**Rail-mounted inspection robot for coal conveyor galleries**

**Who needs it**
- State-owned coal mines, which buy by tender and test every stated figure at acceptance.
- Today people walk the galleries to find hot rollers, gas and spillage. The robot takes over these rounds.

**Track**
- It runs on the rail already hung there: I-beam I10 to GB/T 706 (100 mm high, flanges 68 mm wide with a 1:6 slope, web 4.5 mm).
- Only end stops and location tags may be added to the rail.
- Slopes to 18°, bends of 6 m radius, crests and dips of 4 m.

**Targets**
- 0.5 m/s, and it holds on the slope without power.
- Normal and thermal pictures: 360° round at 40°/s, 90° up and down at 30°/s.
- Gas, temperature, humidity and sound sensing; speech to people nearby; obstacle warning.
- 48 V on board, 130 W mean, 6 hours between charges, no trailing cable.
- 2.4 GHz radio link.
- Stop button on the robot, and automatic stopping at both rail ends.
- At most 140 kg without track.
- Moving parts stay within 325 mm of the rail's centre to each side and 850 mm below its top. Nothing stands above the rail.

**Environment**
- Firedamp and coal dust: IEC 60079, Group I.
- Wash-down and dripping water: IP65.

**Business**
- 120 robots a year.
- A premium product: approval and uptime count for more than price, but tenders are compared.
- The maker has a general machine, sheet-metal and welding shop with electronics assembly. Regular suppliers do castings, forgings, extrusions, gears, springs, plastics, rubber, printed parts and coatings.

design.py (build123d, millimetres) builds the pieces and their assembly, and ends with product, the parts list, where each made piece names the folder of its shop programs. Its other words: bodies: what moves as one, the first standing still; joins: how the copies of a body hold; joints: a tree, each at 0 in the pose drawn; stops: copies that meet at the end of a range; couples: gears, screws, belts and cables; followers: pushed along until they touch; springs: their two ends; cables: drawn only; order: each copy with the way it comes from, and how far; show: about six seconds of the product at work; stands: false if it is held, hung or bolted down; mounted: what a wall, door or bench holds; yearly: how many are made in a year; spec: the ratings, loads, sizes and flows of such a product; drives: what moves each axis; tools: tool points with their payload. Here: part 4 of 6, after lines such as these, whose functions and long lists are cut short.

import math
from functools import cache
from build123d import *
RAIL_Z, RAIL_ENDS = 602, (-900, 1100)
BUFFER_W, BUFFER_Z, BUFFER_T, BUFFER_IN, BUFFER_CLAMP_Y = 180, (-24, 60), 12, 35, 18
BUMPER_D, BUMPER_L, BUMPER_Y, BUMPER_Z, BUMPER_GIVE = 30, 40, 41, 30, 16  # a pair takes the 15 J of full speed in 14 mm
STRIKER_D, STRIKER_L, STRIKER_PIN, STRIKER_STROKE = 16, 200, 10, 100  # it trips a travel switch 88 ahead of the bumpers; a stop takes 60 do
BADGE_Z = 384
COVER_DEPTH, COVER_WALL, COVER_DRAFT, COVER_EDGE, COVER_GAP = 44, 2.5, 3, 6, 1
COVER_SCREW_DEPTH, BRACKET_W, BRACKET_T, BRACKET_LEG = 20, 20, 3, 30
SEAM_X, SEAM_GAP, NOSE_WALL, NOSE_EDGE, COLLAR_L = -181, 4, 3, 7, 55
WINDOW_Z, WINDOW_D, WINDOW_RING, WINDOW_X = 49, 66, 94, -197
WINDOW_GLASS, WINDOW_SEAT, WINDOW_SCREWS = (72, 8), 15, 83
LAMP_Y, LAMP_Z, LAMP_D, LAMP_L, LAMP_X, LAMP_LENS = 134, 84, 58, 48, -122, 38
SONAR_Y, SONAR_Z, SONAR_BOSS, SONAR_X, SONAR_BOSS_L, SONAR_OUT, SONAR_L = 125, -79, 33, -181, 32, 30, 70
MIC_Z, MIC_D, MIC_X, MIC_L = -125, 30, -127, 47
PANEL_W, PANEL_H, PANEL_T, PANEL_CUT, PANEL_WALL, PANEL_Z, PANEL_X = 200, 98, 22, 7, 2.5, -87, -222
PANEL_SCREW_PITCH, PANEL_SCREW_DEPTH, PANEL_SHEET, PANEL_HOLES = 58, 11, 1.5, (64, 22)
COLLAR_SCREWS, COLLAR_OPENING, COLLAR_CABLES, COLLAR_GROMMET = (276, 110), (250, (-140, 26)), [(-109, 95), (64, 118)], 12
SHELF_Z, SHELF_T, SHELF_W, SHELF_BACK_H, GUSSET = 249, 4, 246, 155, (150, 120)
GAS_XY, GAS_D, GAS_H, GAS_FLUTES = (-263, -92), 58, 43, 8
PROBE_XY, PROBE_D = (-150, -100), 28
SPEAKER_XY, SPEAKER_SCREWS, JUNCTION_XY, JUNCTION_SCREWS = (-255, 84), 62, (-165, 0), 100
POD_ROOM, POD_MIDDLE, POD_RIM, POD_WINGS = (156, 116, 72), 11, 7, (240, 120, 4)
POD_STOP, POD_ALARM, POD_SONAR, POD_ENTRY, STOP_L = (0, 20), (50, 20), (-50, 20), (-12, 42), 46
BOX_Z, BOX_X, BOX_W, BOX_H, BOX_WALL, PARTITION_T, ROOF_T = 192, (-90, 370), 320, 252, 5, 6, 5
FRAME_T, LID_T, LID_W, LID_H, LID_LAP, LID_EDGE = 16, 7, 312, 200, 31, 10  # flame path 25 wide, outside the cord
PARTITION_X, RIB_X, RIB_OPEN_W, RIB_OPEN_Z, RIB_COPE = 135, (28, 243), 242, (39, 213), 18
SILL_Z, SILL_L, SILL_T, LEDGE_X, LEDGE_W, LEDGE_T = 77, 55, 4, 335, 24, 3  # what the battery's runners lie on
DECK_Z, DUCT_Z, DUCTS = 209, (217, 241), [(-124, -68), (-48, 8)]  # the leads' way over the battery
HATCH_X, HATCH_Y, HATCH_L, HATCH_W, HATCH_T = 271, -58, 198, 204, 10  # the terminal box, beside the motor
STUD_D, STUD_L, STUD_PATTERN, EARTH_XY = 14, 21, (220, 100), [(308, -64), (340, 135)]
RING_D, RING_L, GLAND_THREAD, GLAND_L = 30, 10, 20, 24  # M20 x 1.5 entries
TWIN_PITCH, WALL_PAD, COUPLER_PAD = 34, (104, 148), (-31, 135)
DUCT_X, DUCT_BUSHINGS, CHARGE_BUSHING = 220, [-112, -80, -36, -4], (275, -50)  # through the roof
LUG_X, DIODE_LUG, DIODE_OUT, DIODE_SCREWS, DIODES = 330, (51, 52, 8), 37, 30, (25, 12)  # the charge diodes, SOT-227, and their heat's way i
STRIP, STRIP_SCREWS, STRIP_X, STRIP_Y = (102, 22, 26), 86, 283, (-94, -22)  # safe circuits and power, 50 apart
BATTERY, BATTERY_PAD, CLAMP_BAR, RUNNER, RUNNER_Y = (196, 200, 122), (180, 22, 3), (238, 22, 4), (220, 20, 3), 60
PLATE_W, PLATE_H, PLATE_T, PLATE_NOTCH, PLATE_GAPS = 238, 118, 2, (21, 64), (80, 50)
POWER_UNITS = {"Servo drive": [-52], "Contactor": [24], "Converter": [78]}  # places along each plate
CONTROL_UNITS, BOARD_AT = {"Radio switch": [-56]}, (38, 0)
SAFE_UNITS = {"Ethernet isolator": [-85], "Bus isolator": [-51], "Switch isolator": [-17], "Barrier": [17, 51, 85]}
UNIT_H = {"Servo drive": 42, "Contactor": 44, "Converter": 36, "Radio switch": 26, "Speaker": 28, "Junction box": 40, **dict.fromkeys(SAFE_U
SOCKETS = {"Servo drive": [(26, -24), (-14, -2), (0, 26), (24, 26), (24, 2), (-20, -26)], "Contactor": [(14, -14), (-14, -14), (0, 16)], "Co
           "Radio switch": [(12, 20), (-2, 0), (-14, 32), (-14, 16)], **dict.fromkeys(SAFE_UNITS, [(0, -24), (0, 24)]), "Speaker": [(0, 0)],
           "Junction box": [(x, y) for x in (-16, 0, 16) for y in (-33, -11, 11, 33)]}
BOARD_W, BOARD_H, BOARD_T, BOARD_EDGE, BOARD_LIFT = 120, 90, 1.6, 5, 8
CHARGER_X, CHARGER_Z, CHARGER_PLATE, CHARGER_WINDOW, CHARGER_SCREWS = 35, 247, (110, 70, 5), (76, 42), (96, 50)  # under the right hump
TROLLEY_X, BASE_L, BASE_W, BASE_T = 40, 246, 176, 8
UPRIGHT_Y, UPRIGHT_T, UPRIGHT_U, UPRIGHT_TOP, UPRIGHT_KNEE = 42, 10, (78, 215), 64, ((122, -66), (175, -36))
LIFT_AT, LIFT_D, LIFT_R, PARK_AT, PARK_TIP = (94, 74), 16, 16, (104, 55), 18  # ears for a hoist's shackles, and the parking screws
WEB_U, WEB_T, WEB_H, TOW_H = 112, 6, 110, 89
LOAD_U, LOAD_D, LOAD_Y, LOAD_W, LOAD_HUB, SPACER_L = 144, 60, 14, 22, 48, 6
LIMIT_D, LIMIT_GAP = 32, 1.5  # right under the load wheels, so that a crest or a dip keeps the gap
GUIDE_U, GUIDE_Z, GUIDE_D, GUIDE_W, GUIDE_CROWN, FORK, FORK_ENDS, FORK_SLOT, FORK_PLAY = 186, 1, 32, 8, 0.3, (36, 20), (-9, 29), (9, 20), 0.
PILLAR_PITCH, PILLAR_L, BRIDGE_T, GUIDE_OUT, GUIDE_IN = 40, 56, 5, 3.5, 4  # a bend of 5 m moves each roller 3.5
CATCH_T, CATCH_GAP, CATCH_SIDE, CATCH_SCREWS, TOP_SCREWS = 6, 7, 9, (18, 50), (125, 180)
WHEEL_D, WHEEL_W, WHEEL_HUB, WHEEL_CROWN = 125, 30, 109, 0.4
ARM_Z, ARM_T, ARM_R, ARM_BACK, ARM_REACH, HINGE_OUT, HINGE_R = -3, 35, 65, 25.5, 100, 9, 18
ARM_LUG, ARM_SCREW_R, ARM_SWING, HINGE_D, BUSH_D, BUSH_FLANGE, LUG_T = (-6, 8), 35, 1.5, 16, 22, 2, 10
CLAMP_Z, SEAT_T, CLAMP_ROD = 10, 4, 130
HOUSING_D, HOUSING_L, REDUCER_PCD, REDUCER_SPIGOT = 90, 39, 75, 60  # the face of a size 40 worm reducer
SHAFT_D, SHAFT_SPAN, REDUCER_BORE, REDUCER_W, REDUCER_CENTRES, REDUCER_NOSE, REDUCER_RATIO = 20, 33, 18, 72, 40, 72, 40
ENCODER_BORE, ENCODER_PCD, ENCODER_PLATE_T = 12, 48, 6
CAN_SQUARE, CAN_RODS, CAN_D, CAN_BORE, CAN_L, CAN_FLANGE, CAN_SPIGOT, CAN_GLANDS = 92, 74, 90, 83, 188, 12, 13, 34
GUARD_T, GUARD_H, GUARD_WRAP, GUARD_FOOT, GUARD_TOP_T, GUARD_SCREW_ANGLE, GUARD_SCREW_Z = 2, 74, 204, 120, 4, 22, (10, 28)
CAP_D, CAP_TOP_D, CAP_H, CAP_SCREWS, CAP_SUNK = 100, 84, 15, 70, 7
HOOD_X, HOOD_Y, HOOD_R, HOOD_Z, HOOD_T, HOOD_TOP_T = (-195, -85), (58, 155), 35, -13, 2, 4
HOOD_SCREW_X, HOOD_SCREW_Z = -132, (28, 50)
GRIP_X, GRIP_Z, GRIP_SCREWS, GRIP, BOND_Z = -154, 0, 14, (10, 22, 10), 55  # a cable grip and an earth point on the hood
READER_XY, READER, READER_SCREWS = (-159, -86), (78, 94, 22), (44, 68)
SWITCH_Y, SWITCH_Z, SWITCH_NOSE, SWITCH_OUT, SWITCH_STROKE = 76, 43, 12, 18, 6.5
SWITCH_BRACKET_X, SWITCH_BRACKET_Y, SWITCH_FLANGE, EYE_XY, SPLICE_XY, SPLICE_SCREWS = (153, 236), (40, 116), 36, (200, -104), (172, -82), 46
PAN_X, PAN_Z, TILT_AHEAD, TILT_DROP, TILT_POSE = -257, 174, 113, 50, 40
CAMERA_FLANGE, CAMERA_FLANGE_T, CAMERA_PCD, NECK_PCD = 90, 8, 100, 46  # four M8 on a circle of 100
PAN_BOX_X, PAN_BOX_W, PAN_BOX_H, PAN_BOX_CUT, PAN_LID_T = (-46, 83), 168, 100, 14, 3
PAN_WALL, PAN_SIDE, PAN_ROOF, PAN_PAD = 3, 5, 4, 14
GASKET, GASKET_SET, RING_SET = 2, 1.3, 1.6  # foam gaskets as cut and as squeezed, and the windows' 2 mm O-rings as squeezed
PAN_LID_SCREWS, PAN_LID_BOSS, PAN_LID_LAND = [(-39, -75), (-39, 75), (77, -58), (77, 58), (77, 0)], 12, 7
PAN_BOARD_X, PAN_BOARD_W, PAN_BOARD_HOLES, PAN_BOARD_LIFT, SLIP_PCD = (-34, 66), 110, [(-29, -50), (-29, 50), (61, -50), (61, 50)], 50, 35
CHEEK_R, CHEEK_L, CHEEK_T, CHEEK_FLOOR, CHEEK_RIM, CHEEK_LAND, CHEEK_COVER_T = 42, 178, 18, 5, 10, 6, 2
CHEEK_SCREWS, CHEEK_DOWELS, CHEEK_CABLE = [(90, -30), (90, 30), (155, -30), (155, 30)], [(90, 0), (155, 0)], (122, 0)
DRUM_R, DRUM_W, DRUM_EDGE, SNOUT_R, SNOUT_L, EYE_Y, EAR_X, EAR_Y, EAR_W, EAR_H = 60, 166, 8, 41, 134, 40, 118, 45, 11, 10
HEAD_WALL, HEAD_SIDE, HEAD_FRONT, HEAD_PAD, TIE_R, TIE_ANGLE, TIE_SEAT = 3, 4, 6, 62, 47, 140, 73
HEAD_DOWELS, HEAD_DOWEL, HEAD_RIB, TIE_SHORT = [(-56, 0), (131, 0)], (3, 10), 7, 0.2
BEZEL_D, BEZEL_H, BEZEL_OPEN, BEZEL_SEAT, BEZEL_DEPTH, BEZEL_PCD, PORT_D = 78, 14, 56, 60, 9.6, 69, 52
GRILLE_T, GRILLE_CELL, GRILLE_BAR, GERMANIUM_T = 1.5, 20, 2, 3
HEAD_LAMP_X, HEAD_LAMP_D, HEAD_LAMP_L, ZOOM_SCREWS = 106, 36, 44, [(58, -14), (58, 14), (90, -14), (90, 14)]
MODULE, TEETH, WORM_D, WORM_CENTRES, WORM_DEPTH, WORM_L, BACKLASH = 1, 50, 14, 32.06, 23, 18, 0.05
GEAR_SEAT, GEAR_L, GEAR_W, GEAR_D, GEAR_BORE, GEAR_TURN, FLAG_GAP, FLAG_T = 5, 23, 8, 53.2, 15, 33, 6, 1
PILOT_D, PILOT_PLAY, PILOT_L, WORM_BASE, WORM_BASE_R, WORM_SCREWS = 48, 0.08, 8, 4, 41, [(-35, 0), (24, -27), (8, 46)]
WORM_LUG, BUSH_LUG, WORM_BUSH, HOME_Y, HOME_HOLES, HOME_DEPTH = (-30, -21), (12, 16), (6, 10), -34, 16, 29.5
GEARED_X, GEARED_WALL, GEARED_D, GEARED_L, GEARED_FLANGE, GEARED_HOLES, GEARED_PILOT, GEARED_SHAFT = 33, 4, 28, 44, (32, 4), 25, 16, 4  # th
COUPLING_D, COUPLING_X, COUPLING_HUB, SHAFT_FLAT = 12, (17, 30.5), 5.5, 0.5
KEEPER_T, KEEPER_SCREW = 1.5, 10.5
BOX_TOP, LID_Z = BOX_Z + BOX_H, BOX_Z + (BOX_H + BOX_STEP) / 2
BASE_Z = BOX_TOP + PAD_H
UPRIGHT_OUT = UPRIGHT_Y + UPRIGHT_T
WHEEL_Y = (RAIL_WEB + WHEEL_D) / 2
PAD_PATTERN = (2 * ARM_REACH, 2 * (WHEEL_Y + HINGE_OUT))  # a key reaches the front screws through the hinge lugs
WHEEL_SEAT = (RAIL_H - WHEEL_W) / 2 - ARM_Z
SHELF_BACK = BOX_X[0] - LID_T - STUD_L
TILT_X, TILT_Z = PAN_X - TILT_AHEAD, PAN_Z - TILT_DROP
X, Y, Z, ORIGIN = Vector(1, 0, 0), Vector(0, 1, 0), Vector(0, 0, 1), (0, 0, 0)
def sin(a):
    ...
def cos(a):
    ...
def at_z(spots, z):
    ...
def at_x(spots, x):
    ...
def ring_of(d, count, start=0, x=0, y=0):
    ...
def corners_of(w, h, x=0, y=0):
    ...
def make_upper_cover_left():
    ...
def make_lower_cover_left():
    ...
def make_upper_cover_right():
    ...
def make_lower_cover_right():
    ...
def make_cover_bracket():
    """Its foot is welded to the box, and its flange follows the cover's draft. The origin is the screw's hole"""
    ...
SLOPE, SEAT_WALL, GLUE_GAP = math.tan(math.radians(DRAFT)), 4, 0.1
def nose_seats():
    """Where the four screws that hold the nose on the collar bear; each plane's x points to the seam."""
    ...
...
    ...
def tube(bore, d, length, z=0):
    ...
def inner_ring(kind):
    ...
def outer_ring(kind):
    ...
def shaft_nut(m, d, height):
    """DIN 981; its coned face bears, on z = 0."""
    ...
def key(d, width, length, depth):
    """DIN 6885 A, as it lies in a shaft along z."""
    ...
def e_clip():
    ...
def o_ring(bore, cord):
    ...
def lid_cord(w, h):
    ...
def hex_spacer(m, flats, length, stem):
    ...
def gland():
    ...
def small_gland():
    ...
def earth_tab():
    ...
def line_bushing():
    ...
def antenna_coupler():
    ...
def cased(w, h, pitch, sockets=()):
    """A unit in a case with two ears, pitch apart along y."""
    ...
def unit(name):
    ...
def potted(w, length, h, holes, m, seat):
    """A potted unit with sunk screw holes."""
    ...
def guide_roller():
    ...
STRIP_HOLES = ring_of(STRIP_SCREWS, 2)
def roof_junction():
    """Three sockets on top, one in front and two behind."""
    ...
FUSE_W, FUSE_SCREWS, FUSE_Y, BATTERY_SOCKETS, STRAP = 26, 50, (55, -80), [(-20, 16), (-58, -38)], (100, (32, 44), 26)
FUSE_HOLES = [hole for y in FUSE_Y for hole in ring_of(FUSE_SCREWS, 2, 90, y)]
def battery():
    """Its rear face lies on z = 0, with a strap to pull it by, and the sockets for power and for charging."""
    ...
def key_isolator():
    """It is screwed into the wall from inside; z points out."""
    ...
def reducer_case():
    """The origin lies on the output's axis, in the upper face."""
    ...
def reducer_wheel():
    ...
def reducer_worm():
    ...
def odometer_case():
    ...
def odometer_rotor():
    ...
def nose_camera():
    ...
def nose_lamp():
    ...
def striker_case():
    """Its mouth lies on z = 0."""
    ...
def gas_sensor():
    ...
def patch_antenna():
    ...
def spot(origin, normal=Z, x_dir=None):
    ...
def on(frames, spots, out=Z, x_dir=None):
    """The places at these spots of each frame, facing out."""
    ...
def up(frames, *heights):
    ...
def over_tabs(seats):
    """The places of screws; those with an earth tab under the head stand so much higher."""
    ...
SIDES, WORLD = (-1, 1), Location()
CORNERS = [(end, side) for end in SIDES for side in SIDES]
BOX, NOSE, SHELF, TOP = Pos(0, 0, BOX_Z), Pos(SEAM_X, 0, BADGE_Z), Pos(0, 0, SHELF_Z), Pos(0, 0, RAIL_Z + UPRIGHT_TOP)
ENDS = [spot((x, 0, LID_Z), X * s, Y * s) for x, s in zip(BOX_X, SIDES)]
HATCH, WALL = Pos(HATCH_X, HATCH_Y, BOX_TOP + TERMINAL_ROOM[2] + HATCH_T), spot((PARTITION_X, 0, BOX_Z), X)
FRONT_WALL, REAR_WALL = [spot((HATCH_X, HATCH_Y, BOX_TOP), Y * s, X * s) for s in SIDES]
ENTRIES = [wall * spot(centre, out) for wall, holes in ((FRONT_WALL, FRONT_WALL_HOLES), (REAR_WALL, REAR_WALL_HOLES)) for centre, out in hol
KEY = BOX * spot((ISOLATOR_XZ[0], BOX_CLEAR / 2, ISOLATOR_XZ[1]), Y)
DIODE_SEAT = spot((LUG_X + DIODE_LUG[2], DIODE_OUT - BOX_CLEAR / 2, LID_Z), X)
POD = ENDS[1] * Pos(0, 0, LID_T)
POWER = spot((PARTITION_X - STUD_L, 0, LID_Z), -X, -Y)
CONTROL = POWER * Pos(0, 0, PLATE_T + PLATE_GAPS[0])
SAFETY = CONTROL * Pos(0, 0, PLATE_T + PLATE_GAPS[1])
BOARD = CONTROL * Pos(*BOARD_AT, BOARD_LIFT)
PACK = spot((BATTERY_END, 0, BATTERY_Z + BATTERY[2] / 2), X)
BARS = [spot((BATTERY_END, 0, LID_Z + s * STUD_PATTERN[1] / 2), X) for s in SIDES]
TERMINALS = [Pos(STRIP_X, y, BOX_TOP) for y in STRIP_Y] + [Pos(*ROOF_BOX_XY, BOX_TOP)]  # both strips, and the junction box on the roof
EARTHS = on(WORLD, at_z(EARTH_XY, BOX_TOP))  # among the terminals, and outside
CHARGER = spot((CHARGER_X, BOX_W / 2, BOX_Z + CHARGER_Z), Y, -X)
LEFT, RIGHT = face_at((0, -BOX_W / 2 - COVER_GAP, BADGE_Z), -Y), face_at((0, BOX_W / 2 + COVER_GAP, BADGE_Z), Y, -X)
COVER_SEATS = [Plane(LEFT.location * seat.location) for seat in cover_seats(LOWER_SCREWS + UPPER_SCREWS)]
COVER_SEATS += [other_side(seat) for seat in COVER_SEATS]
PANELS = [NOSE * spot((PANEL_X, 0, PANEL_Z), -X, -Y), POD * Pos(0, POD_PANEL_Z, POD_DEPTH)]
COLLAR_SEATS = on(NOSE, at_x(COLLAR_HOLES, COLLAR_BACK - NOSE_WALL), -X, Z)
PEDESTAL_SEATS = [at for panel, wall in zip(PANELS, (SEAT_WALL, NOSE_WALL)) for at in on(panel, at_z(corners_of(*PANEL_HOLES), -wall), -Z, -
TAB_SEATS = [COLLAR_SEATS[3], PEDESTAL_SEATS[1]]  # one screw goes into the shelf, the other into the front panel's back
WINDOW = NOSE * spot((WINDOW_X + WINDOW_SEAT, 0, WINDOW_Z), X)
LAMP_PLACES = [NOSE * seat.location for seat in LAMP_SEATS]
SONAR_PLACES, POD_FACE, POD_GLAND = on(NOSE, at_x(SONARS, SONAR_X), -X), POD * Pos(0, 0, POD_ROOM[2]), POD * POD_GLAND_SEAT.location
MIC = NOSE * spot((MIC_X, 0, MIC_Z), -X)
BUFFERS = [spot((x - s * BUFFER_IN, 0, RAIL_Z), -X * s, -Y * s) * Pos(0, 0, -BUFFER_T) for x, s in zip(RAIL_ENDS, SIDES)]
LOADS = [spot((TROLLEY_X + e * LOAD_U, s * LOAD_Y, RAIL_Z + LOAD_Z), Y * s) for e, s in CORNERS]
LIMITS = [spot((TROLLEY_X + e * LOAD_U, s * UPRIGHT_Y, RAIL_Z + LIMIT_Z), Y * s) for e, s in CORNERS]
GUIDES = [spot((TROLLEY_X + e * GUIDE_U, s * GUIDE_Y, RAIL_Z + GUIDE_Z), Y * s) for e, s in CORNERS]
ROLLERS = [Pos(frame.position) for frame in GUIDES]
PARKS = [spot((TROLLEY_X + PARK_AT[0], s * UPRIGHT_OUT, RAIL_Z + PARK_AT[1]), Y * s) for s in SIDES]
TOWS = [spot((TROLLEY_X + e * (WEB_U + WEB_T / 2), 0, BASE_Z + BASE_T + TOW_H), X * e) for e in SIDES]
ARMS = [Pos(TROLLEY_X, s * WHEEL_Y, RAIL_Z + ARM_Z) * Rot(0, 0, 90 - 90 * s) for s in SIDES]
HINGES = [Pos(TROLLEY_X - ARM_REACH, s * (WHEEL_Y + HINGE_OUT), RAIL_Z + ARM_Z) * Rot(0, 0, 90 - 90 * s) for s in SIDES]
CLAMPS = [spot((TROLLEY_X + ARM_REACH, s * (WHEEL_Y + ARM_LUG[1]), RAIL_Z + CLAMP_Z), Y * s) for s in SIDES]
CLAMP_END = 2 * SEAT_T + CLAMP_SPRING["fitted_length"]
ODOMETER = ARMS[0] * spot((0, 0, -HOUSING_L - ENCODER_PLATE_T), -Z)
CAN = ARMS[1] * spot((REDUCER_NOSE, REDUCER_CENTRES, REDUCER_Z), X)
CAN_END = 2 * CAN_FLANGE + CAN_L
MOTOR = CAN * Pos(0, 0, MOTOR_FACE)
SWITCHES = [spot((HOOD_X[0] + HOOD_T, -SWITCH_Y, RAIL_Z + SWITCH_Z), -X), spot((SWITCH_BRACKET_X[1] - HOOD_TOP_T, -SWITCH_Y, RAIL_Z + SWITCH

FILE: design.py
TRAVEL = [end - s * (BUFFER_IN + BUMPER_L + UPRIGHT_U[1] + CATCH_T) - TROLLEY_X for end, s in zip(RAIL_ENDS, SIDES)]
STRIKERS = [Pos(end, 0, 0) * switch * spot((0, 0, SWITCH_NOSE + BUMPER_GIVE), -Z) for end, switch in zip(TRAVEL, SWITCHES)]
PAN = spot((PAN_X, 0, PAN_Z - PAN_PAD), -Z)
CHEEKS = [spot((TILT_X, s * PAN_BOX_W / 2, TILT_Z), Y * s) for s in SIDES]
STUBS = on(CHEEKS, [(0, 0, STUB_FACE)], -Z)
SHELLS = [spot((TILT_X, 0, TILT_Z), Y * s, (-cos(TILT_POSE), 0, -sin(TILT_POSE))) for s in SIDES]
BEZELS = on(SHELLS, [(SNOUT_L, 0, EYE_Y)], X)

HEAD_LAMP = SHELLS[0] * Pos(HEAD_LAMP_X, 0, LAMP_PAD[1])
DRIVES = [PAN * Rot(0, 0, -90), SHELLS[1] * HEAD_DRIVE.location]  # pan, tilt
GEARS = [DRIVES[0], STUBS[1]]
WORM_TURNS = [TEETH * (drive.inverse() * gear).orientation.Z for drive, gear in zip(DRIVES, GEARS)]
WORMS = [drive * spot((0, WORM_CENTRES, WORM_DEPTH), X) * Rot(0, 0, turn) for drive, turn in zip(DRIVES, WORM_TURNS)]

AT = {
    # rail
    "Rail": [Pos(RAIL_ENDS[0], 0, RAIL_Z)],
    "Buffer plate": BUFFERS,
    "Buffer bolt": on(BUFFERS, [(x, -30, z) for x, _, z in BUFFER_CLAMPS], -Y),
    "Buffer nut": on(BUFFERS, BUFFER_CLAMPS, -Y),
    "Bumper": on(BUFFERS, at_z(BUMPERS, BUFFER_T)),
    "Striker": STRIKERS,
    "Striker pin": STRIKERS,
    "Striker nut": [buffer * spot((s * SWITCH_Y, SWITCH_Z, 0), -Z) for buffer, s in zip(BUFFERS, SIDES)],
    # box
    "Box floor": [BOX],
    "Box side": on(BOX, [(0, -BOX_CLEAR / 2, 0)], -Y),
    "Isolator side": on(BOX, [(0, BOX_W / 2, 0)], -Y),
    "Partition": [WALL],
    "Partition rib": on(BOX, [(PARTITION_X + PARTITION_T, 0, SILL_Z - SILL_T)]),
    "Front rib": on(BOX, [(RIB_X[0], 0, 0)], X),
    "Rear rib": on(BOX, [(RIB_X[1], 0, 0)], X),
    "Deck": up(BOX, DECK_Z),
    "Battery ledge": on(BOX, [(LEDGE_X, 0, SILL_Z - LEDGE_T)]),
    "End frame": up(ENDS, -FRAME_T),
    "Box roof": up(BOX, BOX_CEILING),
    "Terminal wall front": [FRONT_WALL],
    "Terminal wall rear": [REAR_WALL],
    "Hatch frame": up(HATCH, -HATCH_T),
    "Trolley pad": on(WORLD, at_z(corners_of(*PAD_PATTERN, TROLLEY_X), BOX_TOP)),
    "Twin pad": on(WALL, [(*WALL_PAD, 0)], -Z, Y) + on(BOX, [(*COUPLER_PAD, BOX_H)]),
    "Duct pad": on(BOX, [(DUCT_X, 0, BOX_CEILING)], -Z, Y),
    "Bushing ring": ENTRIES + on(BOX, [(*CHARGE_BUSHING, BOX_H)]) + up(KEY, BOX_WALL),
    "Diode lug": up(DIODE_SEAT, -DIODE_LUG[2]),
    "Stud": on(ENDS, at_z(corners_of(*STUD_PATTERN), LID_T)) + on(POWER, at_z(corners_of(*STUD_PATTERN), -STUD_L))
    + on(POWER, at_z(corners_of(*STUD_PATTERN), -STUD_L - PARTITION_T), -Z) + on(TERMINALS, at_z(STRIP_HOLES, 0)) + EARTHS,
    "Cover bracket": [seat.offset(-COVER_WALL).location for seat in COVER_SEATS],
    "Bracket nut": on([seat.location for seat in COVER_SEATS], [(0, 0, -COVER_WALL - BRACKET_T)], -Z),
    "Charger plate": [CHARGER],
    "End lid": ENDS,
    "End cord": ENDS,
    "Hatch lid": [HATCH],
    "Hatch cord": [HATCH],
    "Lid screw": on(ENDS, at_z(lid_holes(LID_W, LID_H), LID_T)) + on(HATCH, at_z(lid_holes(HATCH_L, HATCH_W), LID_T)),
    "Line bushing": on(WALL, at_z(WALL_BUSHINGS, -RING_L), -Z) + on(BOX, [*at_z(ROOF_BUSHINGS, BOX_H), (*CHARGE_BUSHING, BOX_H + RING_L)]),
    "Antenna coupler": on(BOX, at_z(COUPLERS, BOX_H + RING_L)),
    "Gland": up(ENTRIES, RING_L) + on(CAN, at_z(CAN_ENTRIES, CAN_END)),
    "Terminal strip": up(TERMINALS[1], STUD_L),
    "Signal strip": up(TERMINALS[0], STUD_L),
    "Roof junction": up(TERMINALS[2], STUD_L),
    "Terminal screw": on(TERMINALS, at_z(STRIP_HOLES, STUD_L + 4)),
    "Earth washer": up(EARTHS, STUD_L),
    "Earth screw": up(EARTHS, STUD_L + 1.6),
    # battery and electronics
    "Battery pad": [spot((PARTITION_X + PARTITION_T, 0, LID_Z), X), *BARS],
    "Battery runner": on(BOX, [(PARTITION_X + PARTITION_T + RUNNER[0] / 2, s * RUNNER_Y, SILL_Z) for s in SIDES]),
    "Battery": [PACK],
    "Battery rod": on(BARS, at_z(ring_of(STUD_PATTERN[0], 2), 21)),
    "Battery bar": up(BARS, BATTERY_PAD[2]),
    "Battery nut": on(BARS, at_z(ring_of(STUD_PATTERN[0], 2), BATTERY_PAD[2] + CLAMP_BAR[2])),
    "Fuse": [PACK * Pos(FUSE_Y[0], 0, 0)],
    "Charge fuse": [PACK * Pos(FUSE_Y[1], 0, 0)],
    "Charge diodes": [DIODE_SEAT],
    "Diode screw": on(DIODE_SEAT, at_z(DIODE_HOLES, 3)),
    "Key switch": [KEY],
    "Power plate": [POWER],
    "Plate spacer": on(POWER, at_z(corners_of(*STUD_PATTERN), PLATE_T)),
    "Control plate": [CONTROL],
    "Short spacer": on(CONTROL, at_z(corners_of(*STUD_PATTERN), PLATE_T)),
    "Safe plate": [SAFETY],
    "Plate screw": on(SAFETY, at_z(corners_of(*STUD_PATTERN), PLATE_T)),
    **{name: on(plate, [(x, 0, PLATE_T) for x in xs]) for plate, units in ((POWER, POWER_UNITS), (CONTROL, CONTROL_UNITS), (SAFETY, SAFE_UNITS)) for name, xs in units.items()},
    "Unit screw": on(POWER, at_z(POWER_HOLES, PLATE_T + 3)) + on(CONTROL, at_z(CONTROL_HOLES, PLATE_T + 3)) + on(SAFETY, at_z(SAFE_HOLES, PLATE_T + 3)) + on(PACK, at_z(FUSE_HOLES, 3))
    + on(SHELF, at_z(SPEAKER_HOLES + JUNCTION_HOLES, SHELF_T + 3)) + on(TOP, at_z(SPLICE_HOLES, HOOD_TOP_T + 3)),
    "Plate nut": on(POWER, at_z(POWER_HOLES, 0), -Z) + on(CONTROL, at_z(CONTROL_HOLES, 0), -Z) + on(SAFETY, at_z(SAFE_HOLES, 0), -Z) + on(PANELS, at_z(corners_of(*PANEL_HOLES), PANEL_SHEET)),
    "Board standoff": on(CONTROL, at_z(BOARD_POSTS, 0)),
    "Control board": [BOARD],
    "Board screw": on(BOARD, at_z(BOARD_HOLES, BOARD_T)) + on(PAN, at_z(PAN_BOARD_HOLES, PAN_BOARD_LIFT + BOARD_T)),
    "Charger": up(CHARGER, CHARGER_PLATE[2]),
    "Charger screw": on(CHARGER, at_z(corners_of(*CHARGER_SCREWS), CHARGER_PLATE[2] + 4)),
    # covers, nose and tail
    "Upper cover left": [LEFT.location],
    "Lower cover left": [LEFT.location],
    "Upper cover right": [RIGHT.location],
    "Lower cover right": [RIGHT.location],
    "Cover screw": [seat.offset(0.15 if seat.origin.Z > BADGE_Z else 0.1).location for seat in COVER_SEATS],  # on the paint; the upper covers' sides form a little thicker
    "Nose shelf": [SHELF],
    "Shelf gusset": on(SHELF, [(SHELF_BACK - SHELF_T, y, SHELF_T) for y in (SHELF_T - SHELF_W / 2, SHELF_W / 2)], -Y),
    "Stud screw": on(SHELF, at_x(SHELF_STUDS, SHELF_BACK - SHELF_T), -X) + on(POD, at_z(corners_of(*STUD_PATTERN), STUD_L + POD_WINGS[2] + 1.6)),
    "Collar": [NOSE],
    "Collar back": [NOSE * Plane.YZ.offset(COLLAR_BACK - NOSE_WALL).location],
    "Collar grommet": on(NOSE, at_x(COLLAR_CABLES, COLLAR_BACK), X),
    "Collar screw": over_tabs(COLLAR_SEATS),
    "Earth tab": TAB_SEATS,
    "Nose": [NOSE],
    "Nose screw": [NOSE * seat.location for seat in nose_seats()],
    "Insert": [NOSE * seat.offset(-NOSE_WALL - COLLAR_SLACK).location for seat in nose_seats()] + on(NOSE, at_x(WINDOW_HOLES, WINDOW_X + WINDOW_SEAT), X),
    "Nose window": up(WINDOW, -WINDOW_GLASS[1] - 2),
    "Window ring": up(WINDOW, -1, -WINDOW_GLASS[1] - 3),
    "Nose camera": [WINDOW],
    "Nose camera screw": on(NOSE, at_x(WINDOW_HOLES, WINDOW_X + WINDOW_SEAT + 3), X),
    "Lamp fairing": LAMP_PLACES,
    "Lamp": LAMP_PLACES,
    "Lamp lens": up(LAMP_PLACES, LAMP_L - 4),
    "Lamp screw": on(LAMP_PLACES, at_z(LAMP_HOLES, -SEAT_WALL), -Z),
    "Sonar": SONAR_PLACES + on(POD_FACE, [(*POD_SONAR, 17)]),
    "Sensor nut": up(SONAR_PLACES, 0) + on(POD_FACE, [(*POD_SONAR, 0)]) + on(SONAR_PLACES, [(0, 0, -SEAT_WALL)], -Z) + on(POD_FACE, [(*POD_SONAR, -NOSE_WALL)], -Z)
    + up(SWITCHES[0], HOOD_T) + up(SWITCHES[1], HOOD_TOP_T),
    "Microphone": [MIC],
    "Probe": on(SHELF, [(*PROBE_XY, 0)], -Z),
    "Fine nut": on(MIC, [(0, 0, -SEAT_WALL)], -Z) + on(SHELF, [(*PROBE_XY, SHELF_T)]) + up(LIMITS, UPRIGHT_T + 2.5),
    "Gas sensor": on(SHELF, [(*GAS_XY, SHELF_T)]),
    "Gas guard": on(SHELF, [(*GAS_XY, -GAS_H)]),
    "Gas filter": on(SHELF, [(*GAS_XY, 1 - GAS_H)]),
    "Speaker": on(SHELF, [(*SPEAKER_XY, SHELF_T)], Z, Y),
    "Junction box": on(SHELF, [(*JUNCTION_XY, SHELF_T)]),
    "Panel back": PANELS,
    "Antenna": up(PANELS, PANEL_SHEET),
    "Panel grommet": PANELS,
    "Panel cover": PANELS,
    "Panel nut": on([panel * seat.location for panel in PANELS for seat in PANEL_SEATS], [(0, 0, PANEL_IN - PANEL_SHEET - PANEL_W / 2)], -Z),
    "Panel screw": [panel * seat.location for panel in PANELS for seat in PANEL_SEATS],
    "Pedestal screw": over_tabs(PEDESTAL_SEATS),
    "Tail pod": [POD],
    "Pod gasket": [POD],
    "Pod washer": on(POD, at_z(corners_of(*STUD_PATTERN), STUD_L + POD_WINGS[2])),
    "Pod gland": [POD_GLAND],
    "Gland nut": on(POD_GLAND, [(0, 0, -NOSE_WALL)], -Z),
    "Stop button": on(POD_FACE, [(*POD_STOP, 0)]),
    "Alarm": on(POD_FACE, [(*POD_ALARM, 0)]),
    "Button nut": on(POD_FACE, at_z([POD_STOP, POD_ALARM], -NOSE_WALL), -Z),
    # trolley
    "Trolley base": [Pos(TROLLEY_X, 0, BASE_Z)],
    "Base washer": on(WORLD, at_z(corners_of(*PAD_PATTERN, TROLLEY_X), BASE_Z + BASE_T)),
    "Base bolt": on(WORLD, at_z(corners_of(*PAD_PATTERN, TROLLEY_X), BASE_Z + BASE_T + 2.5)),
    "Upright": [spot((TROLLEY_X, s * (UPRIGHT_Y + UPRIGHT_T / 2), RAIL_Z), -Y * e, X * e) for e, s in CORNERS],
    "Cross web": [spot((TROLLEY_X + e * WEB_U, 0, BASE_Z + BASE_T), X) for e in SIDES],
    "Hinge lug": up(HINGES, *LUG_Z),
    "Fall catch": [spot((TROLLEY_X + e * (UPRIGHT_U[1] + CATCH_T / 2), 0, RAIL_Z), X * s, Y * s) for e, s in CORNERS],
    "Catch screw": [spot((TROLLEY_X + e * (UPRIGHT_U[1] + CATCH_T), s * y, RAIL_Z + z), X * e) for e, s in CORNERS for y, z in CATCH_HOLES],
    "Load hub": LOADS,
    "Load tyre": LOADS,
    "Load axle": LOADS,
    "Load inner ring": up(LOADS, 0, LOAD_W - 8),
    "Load outer ring": up(LOADS, 0, LOAD_W - 8),
    "Axle spacer": up(LOADS, 8, LOAD_W),
    "Axle nut": on(LOADS, [ORIGIN], -Z) + on(HEAD_LAMP, [(0, 0, LAMP_PAD[0] - LAMP_PAD[1])], -Z),
    "Limit stud": LIMITS,
    "Limit roller": LIMITS,
    "Limit washer": up(LIMITS, UPRIGHT_T),
    "Guide fork": GUIDES,
    "Guide rod": GUIDES,
    "Guide pin": up(ROLLERS, -FORK[1] / 2),
    "Guide core": ROLLERS,
    "Guide roller": ROLLERS,
    "Guide spring": up(GUIDES, FORK_ENDS[1]),
    "Guide pillar": on(GUIDES, at_z(PILLARS, BRIDGE_AT - PILLAR_L)),
    "Guide bridge": up(GUIDES, BRIDGE_AT),
    "Bridge screw": on(GUIDES, at_z(PILLARS, BRIDGE_AT + BRIDGE_T)),
    "Guide nut": up(GUIDES, BRIDGE_AT + BRIDGE_T + GUIDE_IN),
    "Idler arm": [Pos(ARMS[0].position)],
    "Drive arm": [ARMS[1]],
    "Hinge bush": [at for hinge in HINGES for at in (hinge * spot(ORIGIN, -Z), hinge * Pos(0, 0, ARM_T))],
    "Hinge pin": HINGES,
    "Hinge clip": on(HINGES, [(0, 0, HINGE_GROOVE - 1.32)], Z, -Y),
    "Clamp rod": up(CLAMPS, UPRIGHT_Y + CLAMP_ROD - WHEEL_Y - ARM_LUG[1]),
    "Spring seat": [at for clamp in CLAMPS for at in (clamp, clamp * spot((0, 0, CLAMP_END), -Z))],
    "Clamp spring": up(CLAMPS, SEAT_T),
    "Clamp nut": up(CLAMPS, CLAMP_END),
    "Clamp lock nut": up(CLAMPS, CLAMP_END + 8.4),
    "Bearing housing": ARMS,
    "Housing screw": on(ARMS, at_z(ARM_HOLES, ARM_T - 9)),
    "Shaft inner ring": up(ARMS, BEARING_TOP - 14, LOWER_BEARING),
    "Shaft outer ring": up(ARMS, BEARING_TOP - 14, LOWER_BEARING),
    "Bearing sleeve": up(ARMS, LOWER_BEARING + 14),
    "Shaft nut": on(ARMS, [(0, 0, LOWER_BEARING)], -Z),
    "Idler shaft": [ARMS[0]],
    "Drive shaft": [ARMS[1]],
    "Wheel key": up(ARMS, WHEEL_KEY_Z),
    "Wheel hub": up(ARMS, WHEEL_SEAT),
    "Wheel tyre": up(ARMS, WHEEL_SEAT),
    "Wheel washer": up(ARMS, WHEEL_SEAT + WHEEL_W),
    "Wheel screw": up(ARMS, WHEEL_SEAT + WHEEL_W + 4),
    "Encoder plate": up(ARMS[0], -HOUSING_L - ENCODER_PLATE_T),
    "Encoder screw": on(ARMS[0], at_z(ENCODER_HOLES, -HOUSING_L)),
    "Encoder plate screw": on(ARMS[0], at_z(REDUCER_HOLES, -REDUCER_SEAT)),
    "Odometer": [ODOMETER],
    "Odometer rotor": [ODOMETER],
    "Odometer screw": on(ODOMETER, [(ENCODER_BORE / 2 + 5.99, 0, 46)], X),
    "Reducer": up(ARMS[1], -HOUSING_L),
    "Reducer wheel": up(ARMS[1], REDUCER_Z),
    "Reducer worm": [CAN],
    "Reducer key": up(ARMS[1], REDUCER_Z),
    "Reducer screw": on(ARMS[1], at_z(REDUCER_HOLES, -REDUCER_SEAT)),
    "Motor shield": [CAN],
    "Motor can": up(CAN, CAN_FLANGE),
    "Motor cap": on(CAN, [(0, 0, CAN_END)], -Z),
    "Can rod": on(CAN, at_z(ROD_HOLES, CAN_END + 9)),
    "Can nut": on(CAN, at_z(ROD_HOLES, CAN_END)),
    "Motor stator": [MOTOR],
    "Motor rotor": [MOTOR],
    "Motor brake": up(MOTOR, 87),
    "Motor encoder": up(MOTOR, 121),
    "Motor key": up(MOTOR, -38),
    "Motor screw": on(MOTOR, at_z(MOTOR_HOLES, 8)),
    "Guard skirt": ARMS,
    "Guard top": up(ARMS, GUARD_H),
    "Guard cap": up(ARMS, GUARD_H + GUARD_TOP_T),
    "Cap screw": on(ARMS, at_z(CAP_HOLES, GUARD_H + GUARD_TOP_T + CAP_H - CAP_SUNK)),
    "Guard screw": [arm * spot(way * (ARM_R + GUARD_T) + Z * z, way, Z) for arm in ARMS for way in GUARD_WAYS for z in GUARD_SCREW_Z],
    "Hood skirt": [spot((0, 0, RAIL_Z), Y)],
    "Hood top": [TOP],
    "Hood screw": on(TOP, at_z(TOP_HOLES[0], HOOD_TOP_T)),
    "Hood box": [spot((HOOD_SCREW_X, HOOD_T - HOOD_Y[1], RAIL_Z + sum(HOOD_SCREW_Z) / 2), Y)],
    "Hood box screw": [spot((x, -HOOD_Y[1], RAIL_Z + z), -Y) for x, z in SKIRT_SCREWS],
    "Cable grip": [spot((GRIP_X, HOOD_T - HOOD_Y[1], RAIL_Z + GRIP_Z), Y)],
    "Bond nut": [spot((GRIP_X, HOOD_T - HOOD_Y[1], RAIL_Z + BOND_Z), Y)],
    "Tag reader": on(TOP, [(*READER_XY, HOOD_TOP_T)]),
    "Reader screw": on(TOP, at_z(READER_HOLES, HOOD_TOP_T + 16)),
    "Travel switch": SWITCHES,
    "Travel plunger": SWITCHES,
    "Switch bracket": [TOP],
    "Bracket screw": on(TOP, at_z(TOP_HOLES[1], HOOD_TOP_T)),
    "Splice box": on(TOP, [(*SPLICE_XY, HOOD_TOP_T)]),
    "Line eye": on(TOP, [(*EYE_XY, 0)], -Z),  # for the line that steadies the robot on the hoist
    "Line eye nut": on(TOP, [(*EYE_XY, HOOD_TOP_T)]),
    "Towing eye": TOWS,
    "Eye nut": on(TOWS, [(0, 0, -WEB_T)], -Z),
    "Parking screw": up(PARKS, PARK_TIP + 60 - UPRIGHT_OUT),  # both are run in onto the web, and a rope made fast, before a dead robot's clamp springs are slackened
    "Parking nut": PARKS,
    # pan and tilt
    "Camera flange": [Pos(PAN_X, 0, SHELF_Z - CAMERA_FLANGE_T)],
    "Camera screw": on(SHELF, at_z(ring_of(CAMERA_PCD, 4, 45, PAN_X), SHELF_T)),
    "Neck screw": on(SHELF, at_z(ring_of(NECK_PCD, 4, 0, PAN_X), 0)),
    "Pan spindle": [DRIVES[0]],
    "Pan sleeve": [PAN],
    "Sleeve screw": on(PAN, at_z(SLEEVE_HOLES, PAN_TOP + PAN_ROOF)),
    "Pan spacer": up(PAN, PAN_BEARINGS[0] + 7),
    "Lip seal": up(PAN, SLEEVE_TOP) + up(STUBS, HEAD_PAD - DRUM_W / 2),
    "Axis inner ring": up(PAN, *PAN_BEARINGS) + up(STUBS, GEAR_SEAT - 7),
    "Axis outer ring": up(PAN, *PAN_BEARINGS) + up(STUBS, GEAR_SEAT - 7),
    "Pan housing": [PAN],
    "Pan gasket": up(PAN, PAN_RIM - GASKET),
    "Pan lid": up(PAN, PAN_RIM),
    "Pan lid screw": on(PAN, at_z(PAN_LID_SCREWS, PAN_RIM + PAN_LID_T)),
    "Board spacer": on(PAN, at_z(PAN_BOARD_HOLES, 0)),
    "Pan board": up(PAN, PAN_BOARD_LIFT),
    "Slip ring": up(PAN, PAN_BOARD_LIFT),
    "Slip ring rotor": up(PAN, PAN_BOARD_LIFT),
    "Slip ring screw": on(PAN, at_z(SLIP_HOLES, PAN_BOARD_LIFT + BOARD_T)),
    "Worm bracket": DRIVES,
    "Pad screw": on(DRIVES, at_z(WORM_SCREWS, WORM_BASE)) + on(SHELLS[0], at_z(HEAD_POSTS, HEAD_PAD - PLATE_T), -Z),
    "Worm": WORMS,
    "Worm inner ring": up(WORMS, WORM_LUG[0]),
    "Worm outer ring": up(WORMS, WORM_LUG[0]),
    "Worm bush": on(DRIVES, [(BUSH_LUG[0], WORM_CENTRES, WORM_DEPTH)], X),
    "Bearing keeper": on(DRIVES, [(WORM_LUG[0], WORM_CENTRES, WORM_DEPTH)], -X, Y - Z),
    "Keeper screw": on(DRIVES, at_x(KEEPER_HOLES, WORM_LUG[0] - KEEPER_T), -X),
    "Worm nut": on(WORMS, [(0, 0, WORM_LUG[0])], -Z),
    "Coupling": WORMS,
    "Worm screw": on(WORMS, [(GEARED_SHAFT / 2 - SHAFT_FLAT + 4, 0, z) for z in COUPLING_SCREWS], X),
    "Gear motor": on(DRIVES, [(GEARED_X, WORM_CENTRES, WORM_DEPTH)], -X),
    "Gear motor shaft": on(WORMS, [(0, 0, GEARED_X)], -Z),
    "Gear motor screw": on(DRIVES, at_x(GEARED_SCREWS, GEARED_X + GEARED_FLANGE[1]), X),
    "Worm wheel": up(GEARS, GEAR_SEAT),
    "Gear key": up(GEARS, GEAR_KEY_Z),

    "Flag spacer": up(GEARS, FLAG_Z - FLAG_GAP),
    "Home flag": up(GEARS, FLAG_Z),
    "Gear nut": up(GEARS, FLAG_Z + FLAG_T),
    "Home switch": on(DRIVES, [(0, HOME_Y, HOME_DEPTH)]),
    "Home screw": on(DRIVES, at_z(HOME_SCREWS, HOME_DEPTH + 3)),
    "Cheek": CHEEKS,
    "Cheek screw": on(CHEEKS, at_z(CHEEK_SCREWS, CHEEK_FLOOR)),
    "Cheek dowel": on(CHEEKS, at_z(CHEEK_DOWELS, -PAN_SIDE)),
    "Cheek gasket": up(CHEEKS, CHEEK_T - GASKET),
    "Cheek cover": up(CHEEKS, CHEEK_T),
    "Cheek cover screw": on(CHEEKS, at_z(CHEEK_COVER_HOLES, CHEEK_T + CHEEK_COVER_T)),
    "Stub screw": on(CHEEKS, at_z(STUB_HOLES, CHEEK_FLOOR)),
    "Cable stub": [STUBS[0]],
    "Stub liner": [STUBS[0]],
    "Wall grommet": on(CHEEKS[0], [(*CHEEK_CABLE, 0)]),
    "Drive stub": [STUBS[1]],
    "Head shell left": [SHELLS[0]],
    "Head shell right": [SHELLS[1]],
    "Head dowel": on(SHELLS[1], at_z(HEAD_DOWELS, -HEAD_DOWEL[1] / 2)),
    "Tie pillar": on(SHELLS[1], at_z(TIES, 0)),
    "Tie screw": on(SHELLS, at_z(TIES, DRUM_W / 2 - 4.5)),
    "Ear screw": on(SHELLS[0], at_z(EARS, EAR_H)),
    "Camera plate": up(SHELLS[0], HEAD_PAD - PLATE_T),
    "Zoom camera": up(SHELLS[0], HEAD_PAD - PLATE_T),
    "Zoom screw": on(SHELLS[0], at_z(ZOOM_SCREWS, HEAD_PAD)),
    "Head lamp": [HEAD_LAMP],
    "Head lamp lens": on(HEAD_LAMP, [(HEAD_LAMP_L / 2 - 3, 0, HEAD_LAMP_D / 2 + 1)], X),
    "Lamp ring": up(HEAD_LAMP, RING_SET / 2),
    "Bezel": BEZELS,
    "Bezel ring": up(BEZELS, RING_SET / 2) + up(BEZELS[1], BEZEL_DEPTH - GRILLE_T - GERMANIUM_T - RING_SET / 2),
    "Bezel screw": on(BEZELS, at_z(BEZEL_HOLES, BEZEL_H)),
    "Head window": up(BEZELS[0], RING_SET),
    "Thermal camera": up(BEZELS[1], RING_SET),
    "Germanium window": up(BEZELS[1], BEZEL_DEPTH - GRILLE_T - GERMANIUM_T),
    "Lens grille": up(BEZELS[1], BEZEL_DEPTH - GRILLE_T),
}


def copies_of(piece, name):
    return [at * piece for at in AT[name]]


if __name__ == "__main__":
    assembly = Compound(children=[
        *copies_of(make_rail(), "Rail"),  # Rail
        *copies_of(make_buffer_plate(), "Buffer plate"),  # Buffer plate
        *copies_of(hex_bolt(8, 30), "Buffer bolt"),  # Buffer bolt
        *copies_of(nut(8, 4), "Buffer nut"),  # Buffer nut
        *copies_of(spun((0, -20), (8, -20, 0.8), (8, 0), (BUMPER_D, 0), (BUMPER_D, BUMPER_L, 2), (0, BUMPER_L)), "Bumper"),  # Bumper
        *copies_of(striker_case(), "Striker"),  # Striker
        *copies_of(spun((0, -20), (12, -20), (12, -14), (STRIKER_PIN, -14), (STRIKER_PIN, STRIKER_STROKE, 0.5), (0, STRIKER_STROKE)), "Striker pin"),  # Striker pin
        *copies_of(nut(16, 8), "Striker nut"),  # Striker nut
        *copies_of(make_box_floor(), "Box floor"),  # Box floor
        *copies_of(make_box_side(), "Box side"),  # Box side
        *copies_of(make_isolator_side(), "Isolator side"),  # Isolator side
        *copies_of(make_partition(), "Partition"),  # Partition
        *copies_of(make_partition_rib(), "Partition rib"),  # Partition rib
        *copies_of(make_front_rib(), "Front rib"),  # Front rib
        *copies_of(make_rear_rib(), "Rear rib"),  # Rear rib
        *copies_of(make_deck(), "Deck"),  # Deck
        *copies_of(make_battery_ledge(), "Battery ledge"),  # Battery ledge
        *copies_of(make_end_frame(), "End frame"),  # End frame
        *copies_of(make_box_roof(), "Box roof"),  # Box roof
        *copies_of(make_terminal_wall_front(), "Terminal wall front"),  # Terminal wall front
        *copies_of(make_terminal_wall_rear(), "Terminal wall rear"),  # Terminal wall rear
        *copies_of(make_hatch_frame(), "Hatch frame"),  # Hatch frame
        *copies_of(make_trolley_pad(), "Trolley pad"),  # Trolley pad
        *copies_of(make_twin_pad(), "Twin pad"),  # Twin pad
        *copies_of(make_duct_pad(), "Duct pad"),  # Duct pad
        *copies_of(make_bushing_ring(), "Bushing ring"),  # Bushing ring
        *copies_of(make_diode_lug(), "Diode lug"),  # Diode lug
        *copies_of(make_stud(), "Stud"),  # Stud
        *copies_of(make_cover_bracket(), "Cover bracket"),  # Cover bracket
        *copies_of(clinch_nut(5), "Bracket nut"),  # Bracket nut
        *copies_of(make_charger_plate(), "Charger plate"),  # Charger plate
        *copies_of(make_end_lid(), "End lid"),  # End lid
        *copies_of(lid_cord(LID_W, LID_H), "End cord"),  # End cord
        *copies_of(make_hatch_lid(), "Hatch lid"),  # Hatch lid
        *copies_of(lid_cord(HATCH_L, HATCH_W), "Hatch cord"),  # Hatch cord
        *copies_of(cap_screw(8, 16), "Lid screw"),  # Lid screw
        *copies_of(line_bushing(), "Line bushing"),  # Line bushing
        *copies_of(antenna_coupler(), "Antenna coupler"),  # Antenna coupler
        *copies_of(gland(), "Gland"),  # Gland
        *copies_of(potted(*STRIP, STRIP_HOLES, 6, 4), "Terminal strip"),  # Terminal strip
        *copies_of(potted(*STRIP, STRIP_HOLES, 6, 4), "Signal strip"),  # Signal strip
        *copies_of(roof_junction(), "Roof junction"),  # Roof junction
        *copies_of(cap_screw(6, 14), "Terminal screw"),  # Terminal screw
        *copies_of(tube(6.4, 12, 1.6), "Earth washer"),  # Earth washer
        *copies_of(cap_screw(6, 10), "Earth screw"),  # Earth screw
        *copies_of(make_battery_pad(), "Battery pad"),  # Battery pad
        *copies_of(make_battery_runner(), "Battery runner"),  # Battery runner
        *copies_of(battery(), "Battery"),  # Battery
        *copies_of(rod(6, 210), "Battery rod"),  # Battery rod
        *copies_of(make_battery_bar(), "Battery bar"),  # Battery bar
        *copies_of(lock_nut(6), "Battery nut"),  # Battery nut
        *copies_of(cased(FUSE_W, 24, FUSE_SCREWS), "Fuse"),  # Fuse
        *copies_of(cased(FUSE_W, 24, FUSE_SCREWS), "Charge fuse"),  # Charge fuse
        *copies_of(cased(*DIODES, DIODE_SCREWS), "Charge diodes"),  # Charge diodes
        *copies_of(cap_screw(4, 10), "Diode screw"),  # Diode screw
        *copies_of(key_isolator(), "Key switch"),  # Key switch
        *copies_of(make_power_plate(), "Power plate"),  # Power plate
        *copies_of(hex_spacer(6, 10, PLATE_GAPS[0], 10), "Plate spacer"),  # Plate spacer
        *copies_of(make_control_plate(), "Control plate"),  # Control plate
        *copies_of(hex_spacer(6, 10, PLATE_GAPS[1], 10), "Short spacer"),  # Short spacer
        *copies_of(make_safe_plate(), "Safe plate"),  # Safe plate
        *copies_of(cap_screw(6, 10), "Plate screw"),  # Plate screw
        *copies_of(unit("Servo drive"), "Servo drive"),  # Servo drive
        *copies_of(unit("Contactor"), "Contactor"),  # Contactor
        *copies_of(unit("Converter"), "Converter"),  # Converter
        *copies_of(unit("Radio switch"), "Radio switch"),  # Radio switch
        *copies_of(unit("Ethernet isolator"), "Ethernet isolator"),  # Ethernet isolator
        *copies_of(unit("Bus isolator"), "Bus isolator"),  # Bus isolator
        *copies_of(unit("Switch isolator"), "Switch isolator"),  # Switch isolator
        *copies_of(unit("Barrier"), "Barrier"),  # Barrier
        *copies_of(cap_screw(4, 8), "Unit screw"),  # Unit screw
        *copies_of(clinch_nut(4), "Plate nut"),  # Plate nut
        *copies_of(tube(3, 4.2, BOARD_LIFT), "Board standoff"),  # Board standoff
        *copies_of(make_control_board(), "Control board"),  # Control board
        *copies_of(cap_screw(3, 6), "Board screw"),  # Board screw
        *copies_of(potted(*CHARGER_PLATE[:2], 22, corners_of(*CHARGER_SCREWS), 4, 4), "Charger"),  # Charger
        *copies_of(cap_screw(4, 8), "Charger screw"),  # Charger screw
        *copies_of(make_upper_cover_left(), "Upper cover left"),  # Upper cover left
        *copies_of(make_lower_cover_left(), "Lower cover left"),  # Lower cover left
        *copies_of(make_upper_cover_right(), "Upper cover right"),  # Upper cover right
        *copies_of(make_lower_cover_right(), "Lower cover right"),  # Lower cover right
        *copies_of(button_screw(5, 8), "Cover screw"),  # Cover screw
        *copies_of(make_nose_shelf(), "Nose shelf"),  # Nose shelf
        *copies_of(make_shelf_gusset(), "Shelf gusset"),  # Shelf gusset
        *copies_of(cap_screw(6, 14), "Stud screw"),  # Stud screw
        *copies_of(make_collar(), "Collar"),  # Collar
        *copies_of(make_collar_back(), "Collar back"),  # Collar back
        *copies_of(spun((9.5, -NOSE_WALL), (COLLAR_GROMMET, -NOSE_WALL), (COLLAR_GROMMET, 0), (15, 0), (15, 1.5), (9.5, 1.5)), "Collar grommet"),  # Collar grommet
        *copies_of(cap_screw(4, 8), "Collar screw"),  # Collar screw
        *copies_of(earth_tab(), "Earth tab"),  # Earth tab
        *copies_of(make_nose(), "Nose"),  # Nose
        *copies_of(button_screw(3, 8), "Nose screw"),  # Nose screw
        *copies_of(tube(3, 4, 4, -4), "Insert"),  # Insert
        *copies_of(disc(*WINDOW_GLASS), "Nose window"),  # Nose window
        *copies_of(o_ring(67, 2.5), "Window ring"),  # Window ring
        *copies_of(nose_camera(), "Nose camera"),  # Nose camera
        *copies_of(cap_screw(3, 8), "Nose camera screw"),  # Nose camera screw
        *copies_of(make_lamp_fairing(), "Lamp fairing"),  # Lamp fairing
        *copies_of(nose_lamp(), "Lamp"),  # Lamp
        *copies_of(disc(LAMP_LENS, 5), "Lamp lens"),  # Lamp lens
        *copies_of(cap_screw(4, 10), "Lamp screw"),  # Lamp screw
        *copies_of(spun((0, SONAR_OUT - SONAR_L), (18, SONAR_OUT - SONAR_L, 0.6), (18, 17), (20, 17), (20, SONAR_OUT, 2), (0, SONAR_OUT)), "Sonar"),  # Sonar
        *copies_of(nut(18, 4), "Sensor nut"),  # Sensor nut
        *copies_of(spun((0, -11), (12, -11, 0.6), (12, 0), (MIC_D, 0), (MIC_D, MIC_L - 12), (MIC_D - 12, MIC_L, 1), (0, MIC_L)), "Microphone"),  # Microphone
        *copies_of(spun((0, -18), (12, -18, 0.6), (12, 0), (16, 0), (16, 8.5), (PROBE_D, 8.5), (PROBE_D, 13, 1.5), (0, 13)), "Probe"),  # Probe
        *copies_of(nut(12, 6), "Fine nut"),  # Fine nut
        *copies_of(gas_sensor(), "Gas sensor"),  # Gas sensor
        *copies_of(make_gas_guard(), "Gas guard"),  # Gas guard
        *copies_of(disc(45.9, 3), "Gas filter"),  # Gas filter
        *copies_of(cased(50, UNIT_H["Speaker"], SPEAKER_SCREWS, SOCKETS["Speaker"]), "Speaker"),  # Speaker
        *copies_of(cased(50, UNIT_H["Junction box"], JUNCTION_SCREWS, SOCKETS["Junction box"]), "Junction box"),  # Junction box
        *copies_of(make_panel_back(), "Panel back"),  # Panel back
        *copies_of(patch_antenna(), "Antenna"),  # Antenna
        *copies_of(spun((5, -SEAT_WALL + 1.5), (8, -SEAT_WALL + 1.5, 0.5), (8, PANEL_SHEET), (11, PANEL_SHEET), (11, PANEL_SHEET + 1.5), (5, PANEL_SHEET + 1.5)), "Panel grommet"),  # Panel grommet
        *copies_of(make_panel_cover(), "Panel cover"),  # Panel cover
        *copies_of(clinch_nut(3), "Panel nut"),  # Panel nut
        *copies_of(sunk_screw(3, 6), "Panel screw"),  # Panel screw
        *copies_of(cap_screw(4, 8), "Pedestal screw"),  # Pedestal screw
        *copies_of(make_tail_pod(), "Tail pod"),  # Tail pod
        *copies_of(make_pod_gasket(), "Pod gasket"),  # Pod gasket
        *copies_of(tube(6.4, 18, 1.6), "Pod washer"),  # Pod washer
        *copies_of(small_gland(), "Pod gland"),  # Pod gland
        *copies_of(nut(12, 4), "Gland nut"),  # Gland nut
        *copies_of(spun((0, -STOP_L), (20, -STOP_L, 1), (20, -18), (22, -18), (22, 0), (30, 0), (30, 10), (18, 10), (18, 16), (40, 16), (40, 28, 5), (0, 28)), "Stop button"),  # Stop button
        *copies_of(spun((0, -26), (22, -26, 0.8), (22, 0), (42, 0), (42, 8), (36, 8), (34, 30, 6), (0, 30)), "Alarm"),  # Alarm
        *copies_of(nut(22, 5), "Button nut"),  # Button nut
        *copies_of(make_trolley_base(), "Trolley base"),  # Trolley base
        *copies_of(tube(13, 24, 2.5), "Base washer"),  # Base washer
        *copies_of(cap_screw(12, 25), "Base bolt"),  # Base bolt
        *copies_of(make_upright(), "Upright"),  # Upright
        *copies_of(make_cross_web(), "Cross web"),  # Cross web
        *copies_of(make_hinge_lug(), "Hinge lug"),  # Hinge lug
        *copies_of(make_fall_catch(), "Fall catch"),  # Fall catch
        *copies_of(cap_screw(6, 16), "Catch screw"),  # Catch screw
        *copies_of(make_load_hub(), "Load hub"),  # Load hub
        *copies_of(make_load_tyre(), "Load tyre"),  # Load tyre
        *copies_of(make_load_axle(), "Load axle"),  # Load axle
        *copies_of(inner_ring("6001"), "Load inner ring"),  # Load inner ring
        *copies_of(outer_ring("6001"), "Load outer ring"),  # Load outer ring
        *copies_of(make_axle_spacer(), "Axle spacer"),  # Axle spacer
        *copies_of(nut(10, 5), "Axle nut"),  # Axle nut
        *copies_of(spun((0, -15.2), (21, -15.2), (21, -14.6), (15, -14.6), (15, -0.6), (21, -0.6), (21, 0), (12, 0), (12, 25, 0.6), (0, 25)), "Limit stud"),  # Limit stud
        *copies_of(spun((15.06, -14.55), (LIMIT_D, -14.55, 0.5), (LIMIT_D, -0.65, 0.5), (15.06, -0.65)), "Limit roller"),  # Limit roller
        *copies_of(tube(13, 24, 2.5), "Limit washer"),  # Limit washer
        *copies_of(make_guide_fork(), "Guide fork"),  # Guide fork
        *copies_of(make_guide_rod(), "Guide rod"),  # Guide rod
        *copies_of(dowel(8, 20), "Guide pin"),  # Guide pin
        *copies_of(tube(8, 12.5, FORK_SLOT[0] - 0.2, 0.1 - FORK_SLOT[0] / 2), "Guide core"),  # Guide core
        *copies_of(guide_roller(), "Guide roller"),  # Guide roller
        *copies_of(make_guide_spring(), "Guide spring"),  # Guide spring
        *copies_of(make_guide_pillar(), "Guide pillar"),  # Guide pillar
        *copies_of(make_guide_bridge(), "Guide bridge"),  # Guide bridge
        *copies_of(cap_screw(6, 70), "Bridge screw"),  # Bridge screw
        *copies_of(lock_nut(8), "Guide nut"),  # Guide nut
        *copies_of(make_idler_arm(), "Idler arm"),  # Idler arm
        *copies_of(make_drive_arm(), "Drive arm"),  # Drive arm
        *copies_of(make_hinge_bush(), "Hinge bush"),  # Hinge bush
        *copies_of(make_hinge_pin(), "Hinge pin"),  # Hinge pin
        *copies_of(e_clip(), "Hinge clip"),  # Hinge clip
        *copies_of(rod(10, CLAMP_ROD), "Clamp rod"),  # Clamp rod
        *copies_of(make_spring_seat(), "Spring seat"),  # Spring seat
        *copies_of(make_clamp_spring(), "Clamp spring"),  # Clamp spring
        *copies_of(nut(10, 8.4), "Clamp nut"),  # Clamp nut
        *copies_of(nut(10, 5), "Clamp lock nut"),  # Clamp lock nut
        *copies_of(make_bearing_housing(), "Bearing housing"),  # Bearing housing
        *copies_of(cap_screw(8, 40), "Housing screw"),  # Housing screw
        *copies_of(inner_ring("6204"), "Shaft inner ring"),  # Shaft inner ring
        *copies_of(outer_ring("6204"), "Shaft outer ring"),  # Shaft outer ring
        *copies_of(make_bearing_sleeve(), "Bearing sleeve"),  # Bearing sleeve
        *copies_of(shaft_nut(20, 32, 6), "Shaft nut"),  # Shaft nut
        *copies_of(make_idler_shaft(), "Idler shaft"),  # Idler shaft
        *copies_of(make_drive_shaft(), "Drive shaft"),  # Drive shaft
        *copies_of(key(SHAFT_D, 6, 22, 3.5), "Wheel key"),  # Wheel key
        *copies_of(make_wheel_hub(), "Wheel hub"),  # Wheel hub
        *copies_of(make_wheel_tyre(), "Wheel tyre"),  # Wheel tyre
        *copies_of(make_wheel_washer(), "Wheel washer"),  # Wheel washer
        *copies_of(cap_screw(8, 16), "Wheel screw"),  # Wheel screw
        *copies_of(make_encoder_plate(), "Encoder plate"),  # Encoder plate
        *copies_of(sunk_screw(3, 12), "Encoder screw"),  # Encoder screw
        *copies_of(cap_screw(6, 14), "Encoder plate screw"),  # Encoder plate screw
        *copies_of(odometer_case(), "Odometer"),  # Odometer
        *copies_of(odometer_rotor(), "Odometer rotor"),  # Odometer rotor
        *copies_of(set_screw(4, 6), "Odometer screw"),  # Odometer screw
        *copies_of(reducer_case(), "Reducer"),  # Reducer
        *copies_of(reducer_wheel(), "Reducer wheel"),  # Reducer wheel
        *copies_of(reducer_worm(), "Reducer worm"),  # Reducer worm
        *copies_of(key(REDUCER_BORE, 6, 40, 3.5), "Reducer key"),  # Reducer key
        *copies_of(cap_screw(6, 20), "Reducer screw"),  # Reducer screw
